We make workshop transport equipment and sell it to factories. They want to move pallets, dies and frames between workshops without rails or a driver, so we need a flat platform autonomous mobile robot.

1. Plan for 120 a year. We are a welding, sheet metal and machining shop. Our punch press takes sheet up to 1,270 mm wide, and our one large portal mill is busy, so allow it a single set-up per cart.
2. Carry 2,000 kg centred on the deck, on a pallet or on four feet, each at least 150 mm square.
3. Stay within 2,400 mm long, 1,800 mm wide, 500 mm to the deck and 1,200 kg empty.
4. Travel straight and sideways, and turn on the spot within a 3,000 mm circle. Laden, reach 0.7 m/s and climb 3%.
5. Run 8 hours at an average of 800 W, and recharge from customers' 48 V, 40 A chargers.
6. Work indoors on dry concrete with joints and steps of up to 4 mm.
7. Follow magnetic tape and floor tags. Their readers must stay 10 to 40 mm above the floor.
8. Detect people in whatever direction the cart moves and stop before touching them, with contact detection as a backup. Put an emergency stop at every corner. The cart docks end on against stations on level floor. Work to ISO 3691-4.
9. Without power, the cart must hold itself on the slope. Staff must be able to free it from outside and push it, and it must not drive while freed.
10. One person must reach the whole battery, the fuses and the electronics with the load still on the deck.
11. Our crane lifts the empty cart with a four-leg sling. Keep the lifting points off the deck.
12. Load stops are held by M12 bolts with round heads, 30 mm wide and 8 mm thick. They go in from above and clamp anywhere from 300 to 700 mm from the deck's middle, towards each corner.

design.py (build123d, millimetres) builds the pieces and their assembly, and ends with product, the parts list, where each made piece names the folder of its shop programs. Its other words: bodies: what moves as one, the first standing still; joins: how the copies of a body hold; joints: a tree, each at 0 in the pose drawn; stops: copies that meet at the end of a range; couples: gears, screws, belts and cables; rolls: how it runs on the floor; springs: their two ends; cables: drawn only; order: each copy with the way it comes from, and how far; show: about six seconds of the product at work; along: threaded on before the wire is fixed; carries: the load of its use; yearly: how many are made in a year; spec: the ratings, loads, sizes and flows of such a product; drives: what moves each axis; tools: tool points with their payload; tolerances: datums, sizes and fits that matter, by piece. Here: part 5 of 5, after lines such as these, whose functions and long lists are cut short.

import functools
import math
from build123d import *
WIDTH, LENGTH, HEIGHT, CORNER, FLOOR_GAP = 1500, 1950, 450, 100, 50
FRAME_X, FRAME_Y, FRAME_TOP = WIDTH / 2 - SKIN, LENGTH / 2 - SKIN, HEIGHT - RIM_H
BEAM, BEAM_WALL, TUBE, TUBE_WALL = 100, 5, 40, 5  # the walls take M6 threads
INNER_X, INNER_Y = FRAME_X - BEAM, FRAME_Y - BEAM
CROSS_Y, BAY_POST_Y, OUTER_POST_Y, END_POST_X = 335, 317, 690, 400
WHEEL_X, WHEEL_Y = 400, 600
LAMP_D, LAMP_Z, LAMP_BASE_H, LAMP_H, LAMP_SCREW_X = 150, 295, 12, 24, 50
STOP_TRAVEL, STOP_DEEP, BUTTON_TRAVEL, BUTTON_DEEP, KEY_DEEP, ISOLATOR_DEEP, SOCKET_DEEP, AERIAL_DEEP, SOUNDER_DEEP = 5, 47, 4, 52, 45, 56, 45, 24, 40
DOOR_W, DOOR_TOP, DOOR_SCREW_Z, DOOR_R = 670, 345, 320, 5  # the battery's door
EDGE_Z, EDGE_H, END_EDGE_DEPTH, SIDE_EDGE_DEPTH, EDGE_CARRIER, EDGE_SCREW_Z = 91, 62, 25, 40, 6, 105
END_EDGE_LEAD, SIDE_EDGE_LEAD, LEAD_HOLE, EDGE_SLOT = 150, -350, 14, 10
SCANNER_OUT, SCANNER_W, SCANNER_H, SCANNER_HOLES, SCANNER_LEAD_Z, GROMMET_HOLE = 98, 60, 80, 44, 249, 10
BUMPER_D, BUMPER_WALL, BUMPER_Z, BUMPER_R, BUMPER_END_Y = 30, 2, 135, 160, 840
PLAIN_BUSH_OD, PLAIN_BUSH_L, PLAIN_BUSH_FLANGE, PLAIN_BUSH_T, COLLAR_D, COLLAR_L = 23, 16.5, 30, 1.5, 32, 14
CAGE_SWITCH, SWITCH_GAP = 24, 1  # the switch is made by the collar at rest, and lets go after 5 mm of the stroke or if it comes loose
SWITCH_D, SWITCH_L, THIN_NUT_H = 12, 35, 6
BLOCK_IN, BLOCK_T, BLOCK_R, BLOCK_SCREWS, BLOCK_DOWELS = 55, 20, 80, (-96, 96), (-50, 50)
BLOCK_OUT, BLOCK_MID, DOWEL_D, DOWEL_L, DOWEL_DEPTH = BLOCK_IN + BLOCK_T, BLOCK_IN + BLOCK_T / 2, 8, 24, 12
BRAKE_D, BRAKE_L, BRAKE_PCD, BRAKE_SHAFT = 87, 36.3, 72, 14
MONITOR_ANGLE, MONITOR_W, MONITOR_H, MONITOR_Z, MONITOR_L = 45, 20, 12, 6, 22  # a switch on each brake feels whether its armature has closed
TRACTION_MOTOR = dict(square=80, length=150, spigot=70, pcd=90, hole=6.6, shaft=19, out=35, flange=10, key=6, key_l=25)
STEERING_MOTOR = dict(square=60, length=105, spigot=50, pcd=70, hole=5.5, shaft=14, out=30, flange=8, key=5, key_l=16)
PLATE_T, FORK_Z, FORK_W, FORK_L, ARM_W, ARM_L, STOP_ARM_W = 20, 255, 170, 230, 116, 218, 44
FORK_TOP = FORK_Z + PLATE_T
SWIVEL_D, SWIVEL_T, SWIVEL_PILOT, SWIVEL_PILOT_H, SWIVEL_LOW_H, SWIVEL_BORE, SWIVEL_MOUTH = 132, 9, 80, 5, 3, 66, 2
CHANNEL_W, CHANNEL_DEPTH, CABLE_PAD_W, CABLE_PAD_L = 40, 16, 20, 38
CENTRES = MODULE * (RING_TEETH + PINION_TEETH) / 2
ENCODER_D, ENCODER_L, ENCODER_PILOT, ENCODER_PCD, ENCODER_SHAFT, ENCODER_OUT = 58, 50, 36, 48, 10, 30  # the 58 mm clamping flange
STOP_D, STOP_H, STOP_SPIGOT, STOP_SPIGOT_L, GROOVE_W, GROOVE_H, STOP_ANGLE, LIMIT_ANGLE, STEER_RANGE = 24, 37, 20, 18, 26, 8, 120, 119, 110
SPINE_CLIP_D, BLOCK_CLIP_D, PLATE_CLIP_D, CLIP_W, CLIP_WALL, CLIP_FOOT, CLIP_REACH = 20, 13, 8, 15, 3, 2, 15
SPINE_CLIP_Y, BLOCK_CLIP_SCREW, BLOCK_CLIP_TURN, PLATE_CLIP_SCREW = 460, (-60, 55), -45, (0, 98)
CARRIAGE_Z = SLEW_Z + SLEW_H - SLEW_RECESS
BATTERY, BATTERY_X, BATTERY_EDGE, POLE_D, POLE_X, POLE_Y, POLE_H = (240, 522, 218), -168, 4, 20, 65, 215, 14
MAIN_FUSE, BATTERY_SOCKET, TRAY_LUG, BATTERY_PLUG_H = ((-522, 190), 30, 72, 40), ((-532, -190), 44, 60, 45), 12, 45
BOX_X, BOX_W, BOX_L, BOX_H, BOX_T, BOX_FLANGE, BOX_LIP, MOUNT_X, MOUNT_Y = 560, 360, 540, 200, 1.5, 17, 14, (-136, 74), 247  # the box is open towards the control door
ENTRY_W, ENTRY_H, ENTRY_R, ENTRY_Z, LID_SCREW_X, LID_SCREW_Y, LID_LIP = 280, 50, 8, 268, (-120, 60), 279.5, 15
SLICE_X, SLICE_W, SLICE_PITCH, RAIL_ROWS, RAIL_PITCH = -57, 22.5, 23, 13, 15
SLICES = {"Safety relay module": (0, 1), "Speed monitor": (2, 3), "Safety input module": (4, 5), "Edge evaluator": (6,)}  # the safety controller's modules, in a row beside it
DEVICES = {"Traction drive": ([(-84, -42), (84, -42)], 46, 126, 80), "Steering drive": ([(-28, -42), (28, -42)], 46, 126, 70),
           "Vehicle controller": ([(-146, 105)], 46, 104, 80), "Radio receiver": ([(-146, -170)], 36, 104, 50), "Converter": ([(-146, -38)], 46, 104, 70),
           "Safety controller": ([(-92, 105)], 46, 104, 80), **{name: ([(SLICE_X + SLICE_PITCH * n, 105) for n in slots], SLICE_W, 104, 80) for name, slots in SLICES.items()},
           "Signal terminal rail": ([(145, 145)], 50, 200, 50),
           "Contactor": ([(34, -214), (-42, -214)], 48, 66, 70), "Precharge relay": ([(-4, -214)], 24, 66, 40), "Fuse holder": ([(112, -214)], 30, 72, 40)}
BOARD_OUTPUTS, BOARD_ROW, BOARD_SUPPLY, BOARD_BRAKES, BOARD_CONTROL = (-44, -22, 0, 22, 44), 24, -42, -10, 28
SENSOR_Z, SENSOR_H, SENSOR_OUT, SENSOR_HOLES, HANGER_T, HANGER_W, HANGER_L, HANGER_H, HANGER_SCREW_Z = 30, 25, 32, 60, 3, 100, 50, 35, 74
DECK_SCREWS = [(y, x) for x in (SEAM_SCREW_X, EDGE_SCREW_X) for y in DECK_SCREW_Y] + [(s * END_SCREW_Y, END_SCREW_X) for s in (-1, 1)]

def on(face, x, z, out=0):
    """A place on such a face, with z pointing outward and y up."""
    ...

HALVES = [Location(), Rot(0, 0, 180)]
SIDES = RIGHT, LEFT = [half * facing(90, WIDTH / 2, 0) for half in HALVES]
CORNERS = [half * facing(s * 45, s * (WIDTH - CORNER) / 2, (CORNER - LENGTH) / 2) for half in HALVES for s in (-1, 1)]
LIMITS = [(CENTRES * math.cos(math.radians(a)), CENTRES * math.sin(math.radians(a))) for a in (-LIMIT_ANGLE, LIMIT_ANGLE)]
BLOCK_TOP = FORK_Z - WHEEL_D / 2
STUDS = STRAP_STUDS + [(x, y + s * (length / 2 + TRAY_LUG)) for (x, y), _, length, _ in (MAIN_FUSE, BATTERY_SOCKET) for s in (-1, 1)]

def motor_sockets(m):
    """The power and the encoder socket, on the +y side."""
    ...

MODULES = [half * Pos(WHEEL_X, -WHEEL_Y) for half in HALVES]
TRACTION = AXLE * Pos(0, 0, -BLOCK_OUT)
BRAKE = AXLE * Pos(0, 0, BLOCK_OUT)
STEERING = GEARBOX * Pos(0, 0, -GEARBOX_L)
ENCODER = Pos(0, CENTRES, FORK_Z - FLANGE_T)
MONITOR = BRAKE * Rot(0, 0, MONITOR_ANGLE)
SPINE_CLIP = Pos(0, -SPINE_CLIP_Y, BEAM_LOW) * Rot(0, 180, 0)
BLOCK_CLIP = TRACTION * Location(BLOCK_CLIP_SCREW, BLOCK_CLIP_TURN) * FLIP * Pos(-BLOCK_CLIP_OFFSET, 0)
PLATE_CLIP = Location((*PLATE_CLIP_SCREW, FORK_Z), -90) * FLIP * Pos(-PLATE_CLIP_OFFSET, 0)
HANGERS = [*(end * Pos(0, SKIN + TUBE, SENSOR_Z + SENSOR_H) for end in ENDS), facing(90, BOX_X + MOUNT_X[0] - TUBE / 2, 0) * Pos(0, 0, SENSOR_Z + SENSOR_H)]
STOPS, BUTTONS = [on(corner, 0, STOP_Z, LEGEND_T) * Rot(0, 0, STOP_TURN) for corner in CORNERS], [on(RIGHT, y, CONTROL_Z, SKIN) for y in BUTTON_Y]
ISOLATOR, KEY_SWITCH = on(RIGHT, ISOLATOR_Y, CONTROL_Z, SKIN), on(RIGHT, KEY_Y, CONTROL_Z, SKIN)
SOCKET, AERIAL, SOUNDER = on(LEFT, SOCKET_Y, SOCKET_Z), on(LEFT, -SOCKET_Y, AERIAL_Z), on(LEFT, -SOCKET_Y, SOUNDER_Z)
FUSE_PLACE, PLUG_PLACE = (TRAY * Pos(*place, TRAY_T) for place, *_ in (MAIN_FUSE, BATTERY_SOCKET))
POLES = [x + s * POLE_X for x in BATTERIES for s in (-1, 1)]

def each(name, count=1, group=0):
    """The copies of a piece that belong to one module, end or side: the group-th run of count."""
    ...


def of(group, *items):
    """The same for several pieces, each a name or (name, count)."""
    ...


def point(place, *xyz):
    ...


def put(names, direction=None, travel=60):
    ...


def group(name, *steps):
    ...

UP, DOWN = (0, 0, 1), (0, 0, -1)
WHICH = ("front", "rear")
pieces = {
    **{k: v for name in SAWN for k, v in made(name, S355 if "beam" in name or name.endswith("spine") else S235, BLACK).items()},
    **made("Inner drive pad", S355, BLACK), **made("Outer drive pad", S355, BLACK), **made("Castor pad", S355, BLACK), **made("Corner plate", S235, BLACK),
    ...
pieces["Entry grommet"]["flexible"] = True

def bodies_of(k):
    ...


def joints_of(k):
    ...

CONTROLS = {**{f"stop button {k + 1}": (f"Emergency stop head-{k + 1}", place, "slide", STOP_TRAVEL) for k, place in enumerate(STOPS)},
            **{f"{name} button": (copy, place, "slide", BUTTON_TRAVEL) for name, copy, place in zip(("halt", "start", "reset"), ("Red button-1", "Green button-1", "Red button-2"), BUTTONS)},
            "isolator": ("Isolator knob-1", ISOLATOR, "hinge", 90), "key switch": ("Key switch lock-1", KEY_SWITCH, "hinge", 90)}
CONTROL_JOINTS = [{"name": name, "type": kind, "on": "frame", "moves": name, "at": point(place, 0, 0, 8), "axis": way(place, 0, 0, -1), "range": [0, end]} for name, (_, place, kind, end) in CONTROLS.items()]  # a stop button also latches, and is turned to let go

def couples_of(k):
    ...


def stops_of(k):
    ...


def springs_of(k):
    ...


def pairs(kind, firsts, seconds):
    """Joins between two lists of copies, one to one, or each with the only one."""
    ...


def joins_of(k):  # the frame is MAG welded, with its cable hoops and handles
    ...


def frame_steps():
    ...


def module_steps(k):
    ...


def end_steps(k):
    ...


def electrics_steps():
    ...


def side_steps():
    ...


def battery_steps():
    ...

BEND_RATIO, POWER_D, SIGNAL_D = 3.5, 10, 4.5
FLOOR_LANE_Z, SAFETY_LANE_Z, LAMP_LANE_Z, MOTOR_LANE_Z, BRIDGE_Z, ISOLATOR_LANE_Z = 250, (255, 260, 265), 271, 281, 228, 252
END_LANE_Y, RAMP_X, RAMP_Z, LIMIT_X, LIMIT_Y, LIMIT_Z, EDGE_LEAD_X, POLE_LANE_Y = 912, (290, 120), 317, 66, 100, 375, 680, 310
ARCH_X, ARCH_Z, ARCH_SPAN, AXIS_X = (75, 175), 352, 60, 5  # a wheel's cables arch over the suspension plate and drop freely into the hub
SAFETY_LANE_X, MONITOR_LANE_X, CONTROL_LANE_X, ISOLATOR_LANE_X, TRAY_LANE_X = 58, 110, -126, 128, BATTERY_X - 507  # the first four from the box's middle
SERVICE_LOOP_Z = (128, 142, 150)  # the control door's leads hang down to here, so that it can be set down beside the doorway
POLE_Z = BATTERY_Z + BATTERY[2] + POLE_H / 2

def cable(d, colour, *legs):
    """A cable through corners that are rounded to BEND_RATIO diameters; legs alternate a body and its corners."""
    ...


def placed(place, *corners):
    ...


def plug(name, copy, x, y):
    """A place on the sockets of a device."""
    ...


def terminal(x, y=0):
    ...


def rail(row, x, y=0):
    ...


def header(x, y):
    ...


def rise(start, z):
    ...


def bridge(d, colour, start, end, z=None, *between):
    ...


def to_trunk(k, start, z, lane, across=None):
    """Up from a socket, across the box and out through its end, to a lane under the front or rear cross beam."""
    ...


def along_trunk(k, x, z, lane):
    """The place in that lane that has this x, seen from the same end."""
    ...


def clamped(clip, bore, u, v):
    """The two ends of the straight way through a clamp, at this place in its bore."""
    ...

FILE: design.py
def module_cables(k):
    """From the box through the spine's clamp, down the steering axis and out of the plate's channel, to both motors, their encoders, the steering encoder, the brake and its switch."""
    w, half, m, turn = WHICH[k], HALVES[k], MODULES[k], 1 - 2 * k
    power, count = placed(TRACTION, *motor_sockets(TRACTION_MOTOR))
    steer_power, steer_count = placed(STEERING, *motor_sockets(STEERING_MOTOR))
    encoder, brake = point(ENCODER, -ENCODER_D / 2 - 12, 0, 14 - ENCODER_L), point(BRAKE, 0, BRAKE_D / 2, 2 * BRAKE_L / 3)
    monitor = point(MONITOR, BRAKE_D / 2 + MONITOR_H, 0, MONITOR_Z + MONITOR_L / 2)
    down = lambda end: lambda y, z: [(end[0], y, z), end]
    sideways = lambda end, x: lambda y, z: [(x, y, z), (x, end[1], z), (x, *end[1:]), end]

    def along_block(end, x, u):
        leave, enter = clamped(BLOCK_CLIP, BLOCK_CLIP_D, u, 0)
        return lambda y, z: [(x, y, z), enter, leave, (leave[0], *end[1:]), end]

    def round_wheel(x, v, *ends):
        _, *lane = clamped(PLATE_CLIP, PLATE_CLIP_D, 0, v)[0]
        return lambda y, z: [(x, y, z), (x, *lane), (ends[-1][0], *lane), *ends]

    # diameter, colour, socket in the box, lane across the box, place in the trunk, in the spine's clamp and in the channel, way on the fork
    runs = [(11, "orange", plug("Traction drive", k, -5, -15), None, (0, -2.5), (-1, 4.5), (0, 0), down(power)),
            (6, "green", plug("Traction drive", k, 9, 15), None, (0, -11.5), (-0.5, -7), (8.5, 0), down(count)),
            (8, "orange", plug("Steering drive", k, 0, -15), None, (10, 2), (5, -4), (-15.5, 0), along_block(steer_power, -130, -2.7)),
            (6, "green", plug("Steering drive", k, 10, 15), None, (4, 9.5), (6.5, 2.5), (-8.5, 0), along_block(steer_count, -120, 3.7)),
            (6, "violet", plug("Steering drive", k, -10, 15), None, (-10, 0), (-6, -4), (14.5, 0), sideways(encoder, -120)),
            (5, "grey", header(BOARD_OUTPUTS[1 + 2 * k], BOARD_ROW), None, (-6, 8.5), (-7.5, 1), (11.5, 5), round_wheel(-108, 1.7, (brake[0], 0, FORK_Z - 40), brake)),
            (4, "yellow", rail(11, 10, -3 * turn), MONITOR_LANE_X, (-8.5, -8), (-1.5, -2.5), (17, 5.5), round_wheel(-101, -2.2, monitor))]
    cables = []
    for d, colour, start, across, (a, b), held, (y, lift), on_fork in runs:
        lane, level, high, low = -a * turn, MOTOR_LANE_Z + 0.7 * b, RAMP_Z + b, FORK_TOP - CHANNEL_DEPTH + d / 2 + 0.3 + lift
        enter, (x, _, z) = clamped(SPINE_CLIP, SPINE_CLIP_D, *held)
        trunk = [*to_trunk(k, start, level, lane, across), along_trunk(k, RAMP_X[0] * turn, level, lane), along_trunk(k, RAMP_X[1] * turn, high, lane), along_trunk(k, -a, high, lane), *placed(half, enter, (x, -SPINE_CLIP_Y, z))]
        arch = placed(half, (x, y - WHEEL_Y, z), (ARCH_X[0], y - WHEEL_Y, z), (ARCH_X[1], y - WHEEL_Y, ARCH_Z - lift))
        upper = cable(d, colour, "frame", trunk + arch, f"{w} carriage", placed(m, (-ARCH_SPAN, y, ARCH_Z - lift)))
        lower = cable(d, colour, f"{w} fork", placed(m, (AXIS_X - lift, y, low + BEND_RATIO * d + 1), (AXIS_X - lift, y, low), (-(SWIVEL_PILOT + SWIVEL_D) / 4, y, low), *on_fork(y, low)))
        cables.append({**upper, "through": upper["through"] + lower["through"]})
    return cables


def end_cables(k):
    """To the safety devices, the lamp and the guide bar of one end."""
    half, turn, rows = HALVES[k], 1 - 2 * k, iter(range(RAIL_ROWS))

    def safety(level, u):
        return to_trunk(k, rail(next(rows), 10, -3 * turn), SAFETY_LANE_Z[level], u * turn, SAFETY_LANE_X + u * turn)

    def run(colour, trunk, u, toward, *corners):
        """On along the spine to the end beam, and along that to the left or right."""
        z, y = trunk[-1][2], -END_LANE_Y + toward * u
        corners = [[y if v is None else v for v in corner] for corner in corners]
        return cable(SIGNAL_D, colour, "frame", [*trunk, along_trunk(k, u, z, abs(trunk[-1][1]) - CROSS_Y), *placed(half, (u, corners[0][1], z), *corners)])

    low, middle, top = SAFETY_LANE_Z
    switch_y, switch_z, guide_y = TUBE + CAGE_SWITCH - FRAME_Y, BUMPER_Z + COLLAR_D / 2 + SWITCH_GAP + SWITCH_L, TUBE + SENSOR_OUT - FRAME_Y
    scanner = [point(on(CORNERS[0], 0, SCANNER_LEAD_Z), 0, 0, out) for out in (-90, SCANNER_OUT - SCANNER_W / 2)]
    cables = [run("yellow", safety(1, -14), -14, -1, (-520, None, middle), *scanner),
              run("yellow", safety(0, 0), 0, 1, (END_EDGE_LEAD, None, low), (END_EDGE_LEAD, None, EDGE_SCREW_Z), (END_EDGE_LEAD, -LENGTH / 2, EDGE_SCREW_Z)),
              run("grey", to_trunk(k, plug("Vehicle controller", 0, -16, -40 * turn), FLOOR_LANE_Z, 22, CONTROL_LANE_X), -22, -1, (-70, guide_y, FLOOR_LANE_Z), (-70, guide_y, SENSOR_Z + SENSOR_H)),
              cable(SIGNAL_D, "red", "frame", [*to_trunk(k, header(BOARD_OUTPUTS[-k], BOARD_ROW), LAMP_LANE_Z, -22), along_trunk(k, 0, LAMP_LANE_Z, -22),
                                               *placed(half, (0, 80 - END_LANE_Y, LAMP_LANE_Z), (0, -END_LANE_Y, LAMP_Z), (0, -LENGTH / 2, LAMP_Z))])]
    for side, stop in zip((-1, 1), STOPS):
        cables.append(run("yellow", safety(0, 7 * side), 7 * side, side, (side * END_POST_X, switch_y, low), (side * END_POST_X, switch_y, switch_z)))
        for u, end in zip((-7, 0) if side < 0 else (14, 7), (-side, side)):  # a two-core cable to either end of the button's two blocks
            before, entry = placed(stop, (-5, 58 * end, 8 - STOP_DEEP), (-5, 13 * end, 8 - STOP_DEEP))
            cables.append(run("yellow", safety(1, u), u, side, (520 * side, None, middle), (*before[:2], middle), before, entry))
    for n, (x, y) in enumerate(LIMITS):  # these ride on the suspension plate
        u, lead_x, lead_y = 7 * n, LIMIT_X + 7 * n, (2 * n - 1) * LIMIT_Y - WHEEL_Y
        cables.append(cable(SIGNAL_D, "yellow", "frame", [*safety(2, u), along_trunk(k, lead_x, top, u * turn), *placed(half, (lead_x, -CROSS_Y - BEAM / 2 - 15, top), (lead_x, -CROSS_Y - BEAM / 2 - 15, LIMIT_Z), (lead_x, lead_y, LIMIT_Z))],
                            f"{WHICH[k]} carriage", placed(MODULES[k], (-CENTRES + 30, lead_y + WHEEL_Y, LIMIT_Z), (x, y, LIMIT_Z), (x, y, CARRIAGE_Z + GROOVE_H + SWITCH_L))))
    lane = -SIDE_EDGE_LEAD - CROSS_Y
    cables.append(cable(SIGNAL_D, "yellow", "frame", [*safety(2, lane * turn), along_trunk(k, EDGE_LEAD_X, top, lane), along_trunk(k, EDGE_LEAD_X, EDGE_SCREW_Z, lane), along_trunk(k, WIDTH / 2, EDGE_SCREW_Z, lane)]))
    return cables

def supply_cables():
    """Battery, main fuse, plug, isolator, contactors, branch fuses, drives, converter and charge socket."""
    def from_plug(y, z, ramp, x, level):
        """Along under the front cross beam and in at the box's end."""
        start = point(PLUG_PLACE, 5, y, BATTERY_SOCKET[3] + BATTERY_PLUG_H)
        return [*rise(start, z), (start[0], -POLE_LANE_Y, z), (x - ramp, -POLE_LANE_Y, z), (x, -POLE_LANE_Y, level)]

    def to_isolator(across, y, high, low):
        """Through a service loop and up into the isolator."""
        end, x = point(ISOLATOR, across, -22, 20 - ISOLATOR_DEEP), BOX_X + ISOLATOR_LANE_X
        return [(x, y, high), (x, y, low), (*end[:2], low), end]

    def past_leg(x, z):
        return [(x, 125, z), (TRAY_LANE_X, 45, z), (TRAY_LANE_X, -45, z), (x, -125, plus[2])]

    def from_socket(d, colour, up, x, end):
        start = point(SOCKET, 0, up, -SOCKET_DEEP)
        z, y = start[2], -CROSS_Y - 23
        return cable(d, colour, "frame", [start, (-INNER_X, start[1], z), (100 - INNER_X, y, z), (x, y, z), (x, end[1] - 45, z), *rise(end, z)[::-1]])

    fuse_top, fuse_end = point(FUSE_PLACE, 0, POLE_Y - MAIN_FUSE[0][1], MAIN_FUSE[3]), point(FUSE_PLACE, 0, -MAIN_FUSE[2] / 2, 25)
    plus, minus = (point(PLUG_PLACE, x, BATTERY_SOCKET[2] / 2, 25) for x in (10, -12))
    contact, branch, edge_y = lambda n, y, x=0: plug("Contactor", n, x, y), lambda y: plug("Fuse holder", 0, 0, y), BATTERY[1] / 2
    drives = [(name, copy, d) for name, d in (("Traction drive", 9), ("Steering drive", 7)) for copy in (0, 1)]
    return [*(cable(POWER_D, "black", "frame", [(a + POLE_D / 2, POLE_Y, POLE_Z), (b - POLE_D / 2, POLE_Y, POLE_Z)]) for a, b in zip(POLES[1::2], POLES[2::2])),
            cable(POWER_D, "red", "frame", [(POLES[0] - POLE_D / 2, POLE_Y, POLE_Z), *rise(fuse_top, POLE_Z)[::-1]]), cable(POWER_D, "red", "frame", [fuse_end, *past_leg(plus[0], plus[2]), plus]),
            cable(POWER_D, "black", "frame", [(POLES[-1], POLE_Y + POLE_D / 2, POLE_Z), (POLES[-1], edge_y, POLE_Z), (minus[0], edge_y, POLE_Z), (minus[0], edge_y, minus[2] + 35), *past_leg(minus[0], minus[2] + 35), minus]),
            cable(POWER_D, "red", "frame", [*from_plug(12, POLE_Z, 60, BOX_X + ISOLATOR_LANE_X, ISOLATOR_LANE_Z), *to_isolator(14, -160, ISOLATOR_LANE_Z, SERVICE_LOOP_Z[0])]),
            cable(POWER_D, "black", "frame", [*from_plug(-12, POLE_Z - 11, 40, BOX_X - 56, ENTRY_Z), *rise(terminal(-56, -6), ENTRY_Z)[::-1]]),
            cable(POWER_D, "red", "frame", [*rise(contact(0, 18, -5), ISOLATOR_LANE_Z - 7), *to_isolator(-14, -147, ISOLATOR_LANE_Z - 7, SERVICE_LOOP_Z[1])]),
            bridge(POWER_D, "red", contact(0, -18), contact(1, -18)), bridge(POWER_D, "red", contact(1, 18), terminal(56, -4)),
            *(bridge(4, "red", contact(1, y, 6), plug("Precharge relay", 0, 0, y)) for y in (-18, 18)),
            *(bridge(d, "red", terminal(DEVICES[name][0][copy][0], -6), plug(name, copy, 0, -43)) for name, copy, d in drives),
            bridge(9, "red", contact(0, 18, 5), branch(0)), bridge(6, "red", branch(26), plug("Converter", 0, 8, -40), BRIDGE_Z, (BOX_X + 65, -170), (BOX_X - 110, -170)),
            bridge(6, "black", terminal(-56, 7), plug("Converter", 0, -8, -40)),
            from_socket(7, "red", 5, branch(-26)[0], branch(-26)), from_socket(7, "black", -4, BOX_X - 102, terminal(-84, 7))]


def control_cables():
    """24 V, the bus, the coils and the operator's controls."""
    units = ("Radio receiver", "Converter", "Vehicle controller", "Safety controller")
    bus = [("Traction drive", 0), ("Steering drive", 0), ("Steering drive", 1), ("Traction drive", 1)]
    row = [("Safety controller", 0), *((name, n) for name, slots in SLICES.items() for n in range(len(slots)))]
    cables = [*(bridge(SIGNAL_D, "blue", plug(a, 0, 10, 0), plug(b, 0, -10, 0)) for a, b in zip(units, units[1:])),
              *(bridge(SIGNAL_D, "violet", plug(*a, 8, 45), plug(*b, -8, 45)) for a, b in zip(bus, bus[1:])), bridge(SIGNAL_D, "violet", plug("Vehicle controller", 0, -2, -40), plug(*bus[0], -8, 45)),
              *(bridge(3, "blue", plug(*a, 0, -4), plug(*b, 0, 4)) for a, b in zip(row, row[1:])),
              bridge(8, "yellow", rail(8, -14), plug("Safety controller", 0, 10, 40)), bridge(8, "yellow", rail(6, -14), plug("Safety input module", 0, 0, 40)),
              bridge(8, "yellow", rail(0, -14), plug("Safety input module", 1, 0, -40)), bridge(6, "yellow", rail(2, -14), plug("Edge evaluator", 0, 0, -40)),
              bridge(6, "blue", plug("Converter", 0, 15, 40), header(BOARD_SUPPLY, -BOARD_ROW)), bridge(6, "grey", plug("Safety relay module", 1, 0, 40), header(BOARD_CONTROL, -BOARD_ROW)),
              bridge(6, "yellow", plug("Safety relay module", 0, 0, 40), header(BOARD_BRAKES, -BOARD_ROW)),
              *(bridge(SIGNAL_D, "yellow", plug("Speed monitor", n // 2, 8 * (n % 2) - 4, -40), plug(*drive, 0, 45)) for n, drive in enumerate(bus)),
              *(bridge(SIGNAL_D, "blue", plug("Safety controller", 0, x, -40), end, BRIDGE_Z + 6, (BOX_X + lane, 35 + x), (BOX_X + lane, -165))
                for x, lane, end in ((-10, -56, plug("Contactor", 1, -15, 0)), (0, 0, plug("Precharge relay", 0, 0, 0)), (10, 56, plug("Contactor", 0, 15, 0))))]
    terminals = [*(point(button, 10, 14, 2 - BUTTON_DEEP) for button in BUTTONS), point(KEY_SWITCH, 0, 15, 2 - KEY_DEEP)]
    for n, start in enumerate(terminals):
        end, x, y, z = plug("Vehicle controller", 0, 2 + 4.5 * n, 3), BOX_X + 112 + 4.5 * n, 20 + 4.5 * n, BRIDGE_Z + 13
        cables.append(cable(4, "grey", "frame", [start, (x, *start[1:]), (x, -25, start[2]), (x, -25, SERVICE_LOOP_Z[2]), (x, y, SERVICE_LOOP_Z[2]), (x, y, z), (end[0], y, z), *rise(end, z)[::-1]]))
    reader, reader_y = point(HANGERS[2], -40, SENSOR_OUT, -SENSOR_H / 2), -CROSS_Y - 11
    aerial, sounder, pilot = point(AERIAL, 0, 0, -AERIAL_DEEP), point(SOUNDER, 0, 0, -SOUNDER_DEEP), point(SOCKET, 0, -12, -SOCKET_DEEP)

    def to_skirt(d, colour, trunk, end):
        return cable(d, colour, "frame", [*trunk, (120 - INNER_X, *trunk[-1][1:]), (-INNER_X, *end[1:]), end])

    links = [[point(on(LEFT, s * DOOR_W / 2, EDGE_Z + EDGE_H / 2, EDGE_CARRIER - 1), x, 0, 0) for x in (-20, 20)] for s in (-1, 1)]
    return [*cables, *(bridge(4, "yellow", *ends) for ends in links),
            cable(SIGNAL_D, "grey", "frame", [*to_trunk(0, plug("Vehicle controller", 0, -10, -44), FLOOR_LANE_Z, 11, CONTROL_LANE_X + 8), (reader[0], reader_y, FLOOR_LANE_Z), (reader[0], reader_y, FLOOR_GAP + TUBE / 2),
                                              (reader[0], reader[1] - 90, FLOOR_GAP + TUBE / 2), (reader[0], reader[1] - 25, reader[2]), reader]),
            to_skirt(5, "black", to_trunk(1, plug("Radio receiver", 0, -12, 40), MOTOR_LANE_Z - 6, 18, CONTROL_LANE_X + 4), aerial),
            to_skirt(SIGNAL_D, "grey", to_trunk(1, header(BOARD_OUTPUTS[2], BOARD_ROW), LAMP_LANE_Z, 24), sounder),
            to_skirt(SIGNAL_D, "yellow", to_trunk(0, rail(12, 10), SAFETY_LANE_Z[2], -14, SAFETY_LANE_X - 14), pilot)]


# Rails
# 48 V, 125 A, 25 mm2: four 12 V batteries in series > main fuse > battery plug > isolator > two contactors in series > terminal block > the four servo drives,
#   each behind a fuse of its own (traction 40 A, 10 mm2; steering 16 A, 2.5 mm2). The precharge relay lies across the second contactor, which closes when the drives have reached 44 V.
# 48 V behind the isolator: fuse holder > converter (10 A fuse, 1.5 mm2) and charge socket (50 A fuse, 10 mm2).
# 24 V, 10 A: converter > radio receiver, converter > vehicle controller > safety controller > its modules, and converter > output board.
# Traction motors, 24 A, 72 A peak: traction drives, orange 11 mm cable (4 x 4 mm2); their encoders: the same drives, green cable.
# Steering motors, 10 A, 30 A peak: steering drives, orange 8 mm cable (4 x 1.5 mm2); their encoders green, the absolute encoders violet, to the same drives.
# Brakes (24 V, 0.9 A), lamps (0.25 A) and sounder: one output each of the output board, which the safety controller switches; grey and red cables.
#   The brakes' plus also runs through two force-guided contacts of the relay modules, which read both brake outputs back at 7 mA (yellow 6 mm cable).
#   Each brake's monitor switch must report a closed armature before the drives are enabled, and at every stop: the cart does not drive with a hand release held open.
# A wheel's seven cables are torsion grade (180 degrees a metre). They lie free for over 610 mm between the spine's clamp and the steering plate's pad, and twist there by 110 degrees each way.
# Stop buttons, scanners, bumper switches, safety edges, steering limit switches, brake monitor switches and the charge socket's pilot contact: yellow cables to the signal terminal rail.
#   From there multicore cables go to the 52 inputs of the safety controller and its two input modules, and to the edge evaluator.
#   One yellow cable from a speed monitor to each drive carries both channels of safe torque off, its 24 V logic supply and its speed signal. The drives' CAN bus is violet.
#   Any of these inputs takes the torque off and lets the brakes close; a stop button or the pilot contact also drops both contactors (blue cables: coil and mirror contact).
# The scanners do the stopping: laden, the cart needs 0.47 m from 0.79 m/s, and their field reaches 0.7 m. It docks end on: only the field ahead is muted, and only while the
#   speed monitors find both wheels straight and under 0.15 m/s. It then stops in 22 mm, after the 5 mm that trip the bumper, which stands 30 mm ahead of the scanner.
#   The scanners stand out past the side edges, so no field is muted while the cart crabs or spins.
# Guide bars, tag reader, push buttons and key switch: inputs of the vehicle controller, grey cables. Aerial: radio receiver, black coaxial cable. There is no fan.
cables = [*supply_cables(), *control_cables(), *(c for k in (0, 1) for c in (*module_cables(k), *end_cables(k)))]

STEER = lambda angle: {f"{w} {joint}": angle for w in WHICH for joint in ("steering", "castor swivel")}
product = {
    "name": "Flat platform AGV, autonomous mobile robot for 2,000 kg",
    "yearly": 120,
    "pieces": pieces,
    "bodies": {"frame": ["Main beam-1"], **bodies_of(0), **bodies_of(1), **{name: [copy] for name, (copy, *_) in CONTROLS.items()}},
    "joins": [*joins_of(0), *joins_of(1), ["Charge socket cap-1", "Charge socket-1", "press"],
              ["Leg guide-1", "Battery tray-1", "weld"], ["Roller axle-1", "Drop leg-1", "press"], ["Leg roller-1", "Side sill-2", "rests"],
              *pairs("press", each("Tray stud", len(STUDS)), "Battery tray-1"), *pairs("press", each("Lid nut", 4), "Electrical box-1"), *pairs("snap", each("Entry grommet", 2), "Electrical box-1"),  # studs and nuts are clinched in
              *(join for n, battery in enumerate(each("Battery", 4)) for join in pairs("press", each("Pole cap", 2, n), battery))],  # the caps are pushed on over the leads' bolted lugs
    "joints": joints_of(0) + joints_of(1) + CONTROL_JOINTS,
    "couples": couples_of(0) + couples_of(1),
    "stops": stops_of(0) + stops_of(1),
    "springs": springs_of(0) + springs_of(1),
    "drives": [drive for k, w in enumerate(WHICH) for drive in (
        {"joint": f"{w} traction", "by": of(k, "Traction motor stator", "Traction motor rotor"), "rated": 140, "peak": 400, "speed": 360, "brake": True},
        {"joint": f"{w} steering", "by": of(k, "Steering motor stator", "Steering motor rotor"), "rated": 200, "peak": 500, "speed": 90, "brake": False})],
    "tools": [{"on": "Deck plate-1", "at": [0, 0, HEIGHT], "payload_kg": 2000}],
    "carries": [{"on": each("Deck plate", 2), "newtons": 19620}],
    "rolls": {"along": [0, -1, 0], "wheels": [wheel for k, w in enumerate(WHICH) for wheel in ([f"{w} traction", f"Wheel tread-{k + 1}"], *([f"{w} castor wheel {n}", f"Castor tread-{2 * k + n}"] for n in (1, 2)))]},
    "tolerances": {"Support block": {"features": [{"at": [x, BLOCK_TOP - DOWEL_DEPTH / 2, BLOCK_T / 2], "size": "H7"} for x in BLOCK_DOWELS]}},
    "cables": cables,
    "order": [group("frame", *frame_steps()), put("@frame"), *end_steps(0), *end_steps(1), *module_steps(0), *module_steps(1), *electrics_steps(), *side_steps(), *battery_steps(),
              put(each("Deck plate", 2), UP), put(each("Deck screw", 2 * len(DECK_SCREWS)), UP)],
    "show": [{"light": True, "seconds": 0.3}, {"move": {"roll": 900}, "seconds": 1.6}, {"move": STEER(90), "seconds": 1}, {"move": STEER(-90), "seconds": 2}, {"move": STEER(0), "seconds": 1}, {"move": {"roll": 0}, "seconds": 1.6}],
    "spec": {"grams": 1000000, "volts": 48, "watts": 800, "run_hours": 8},
}
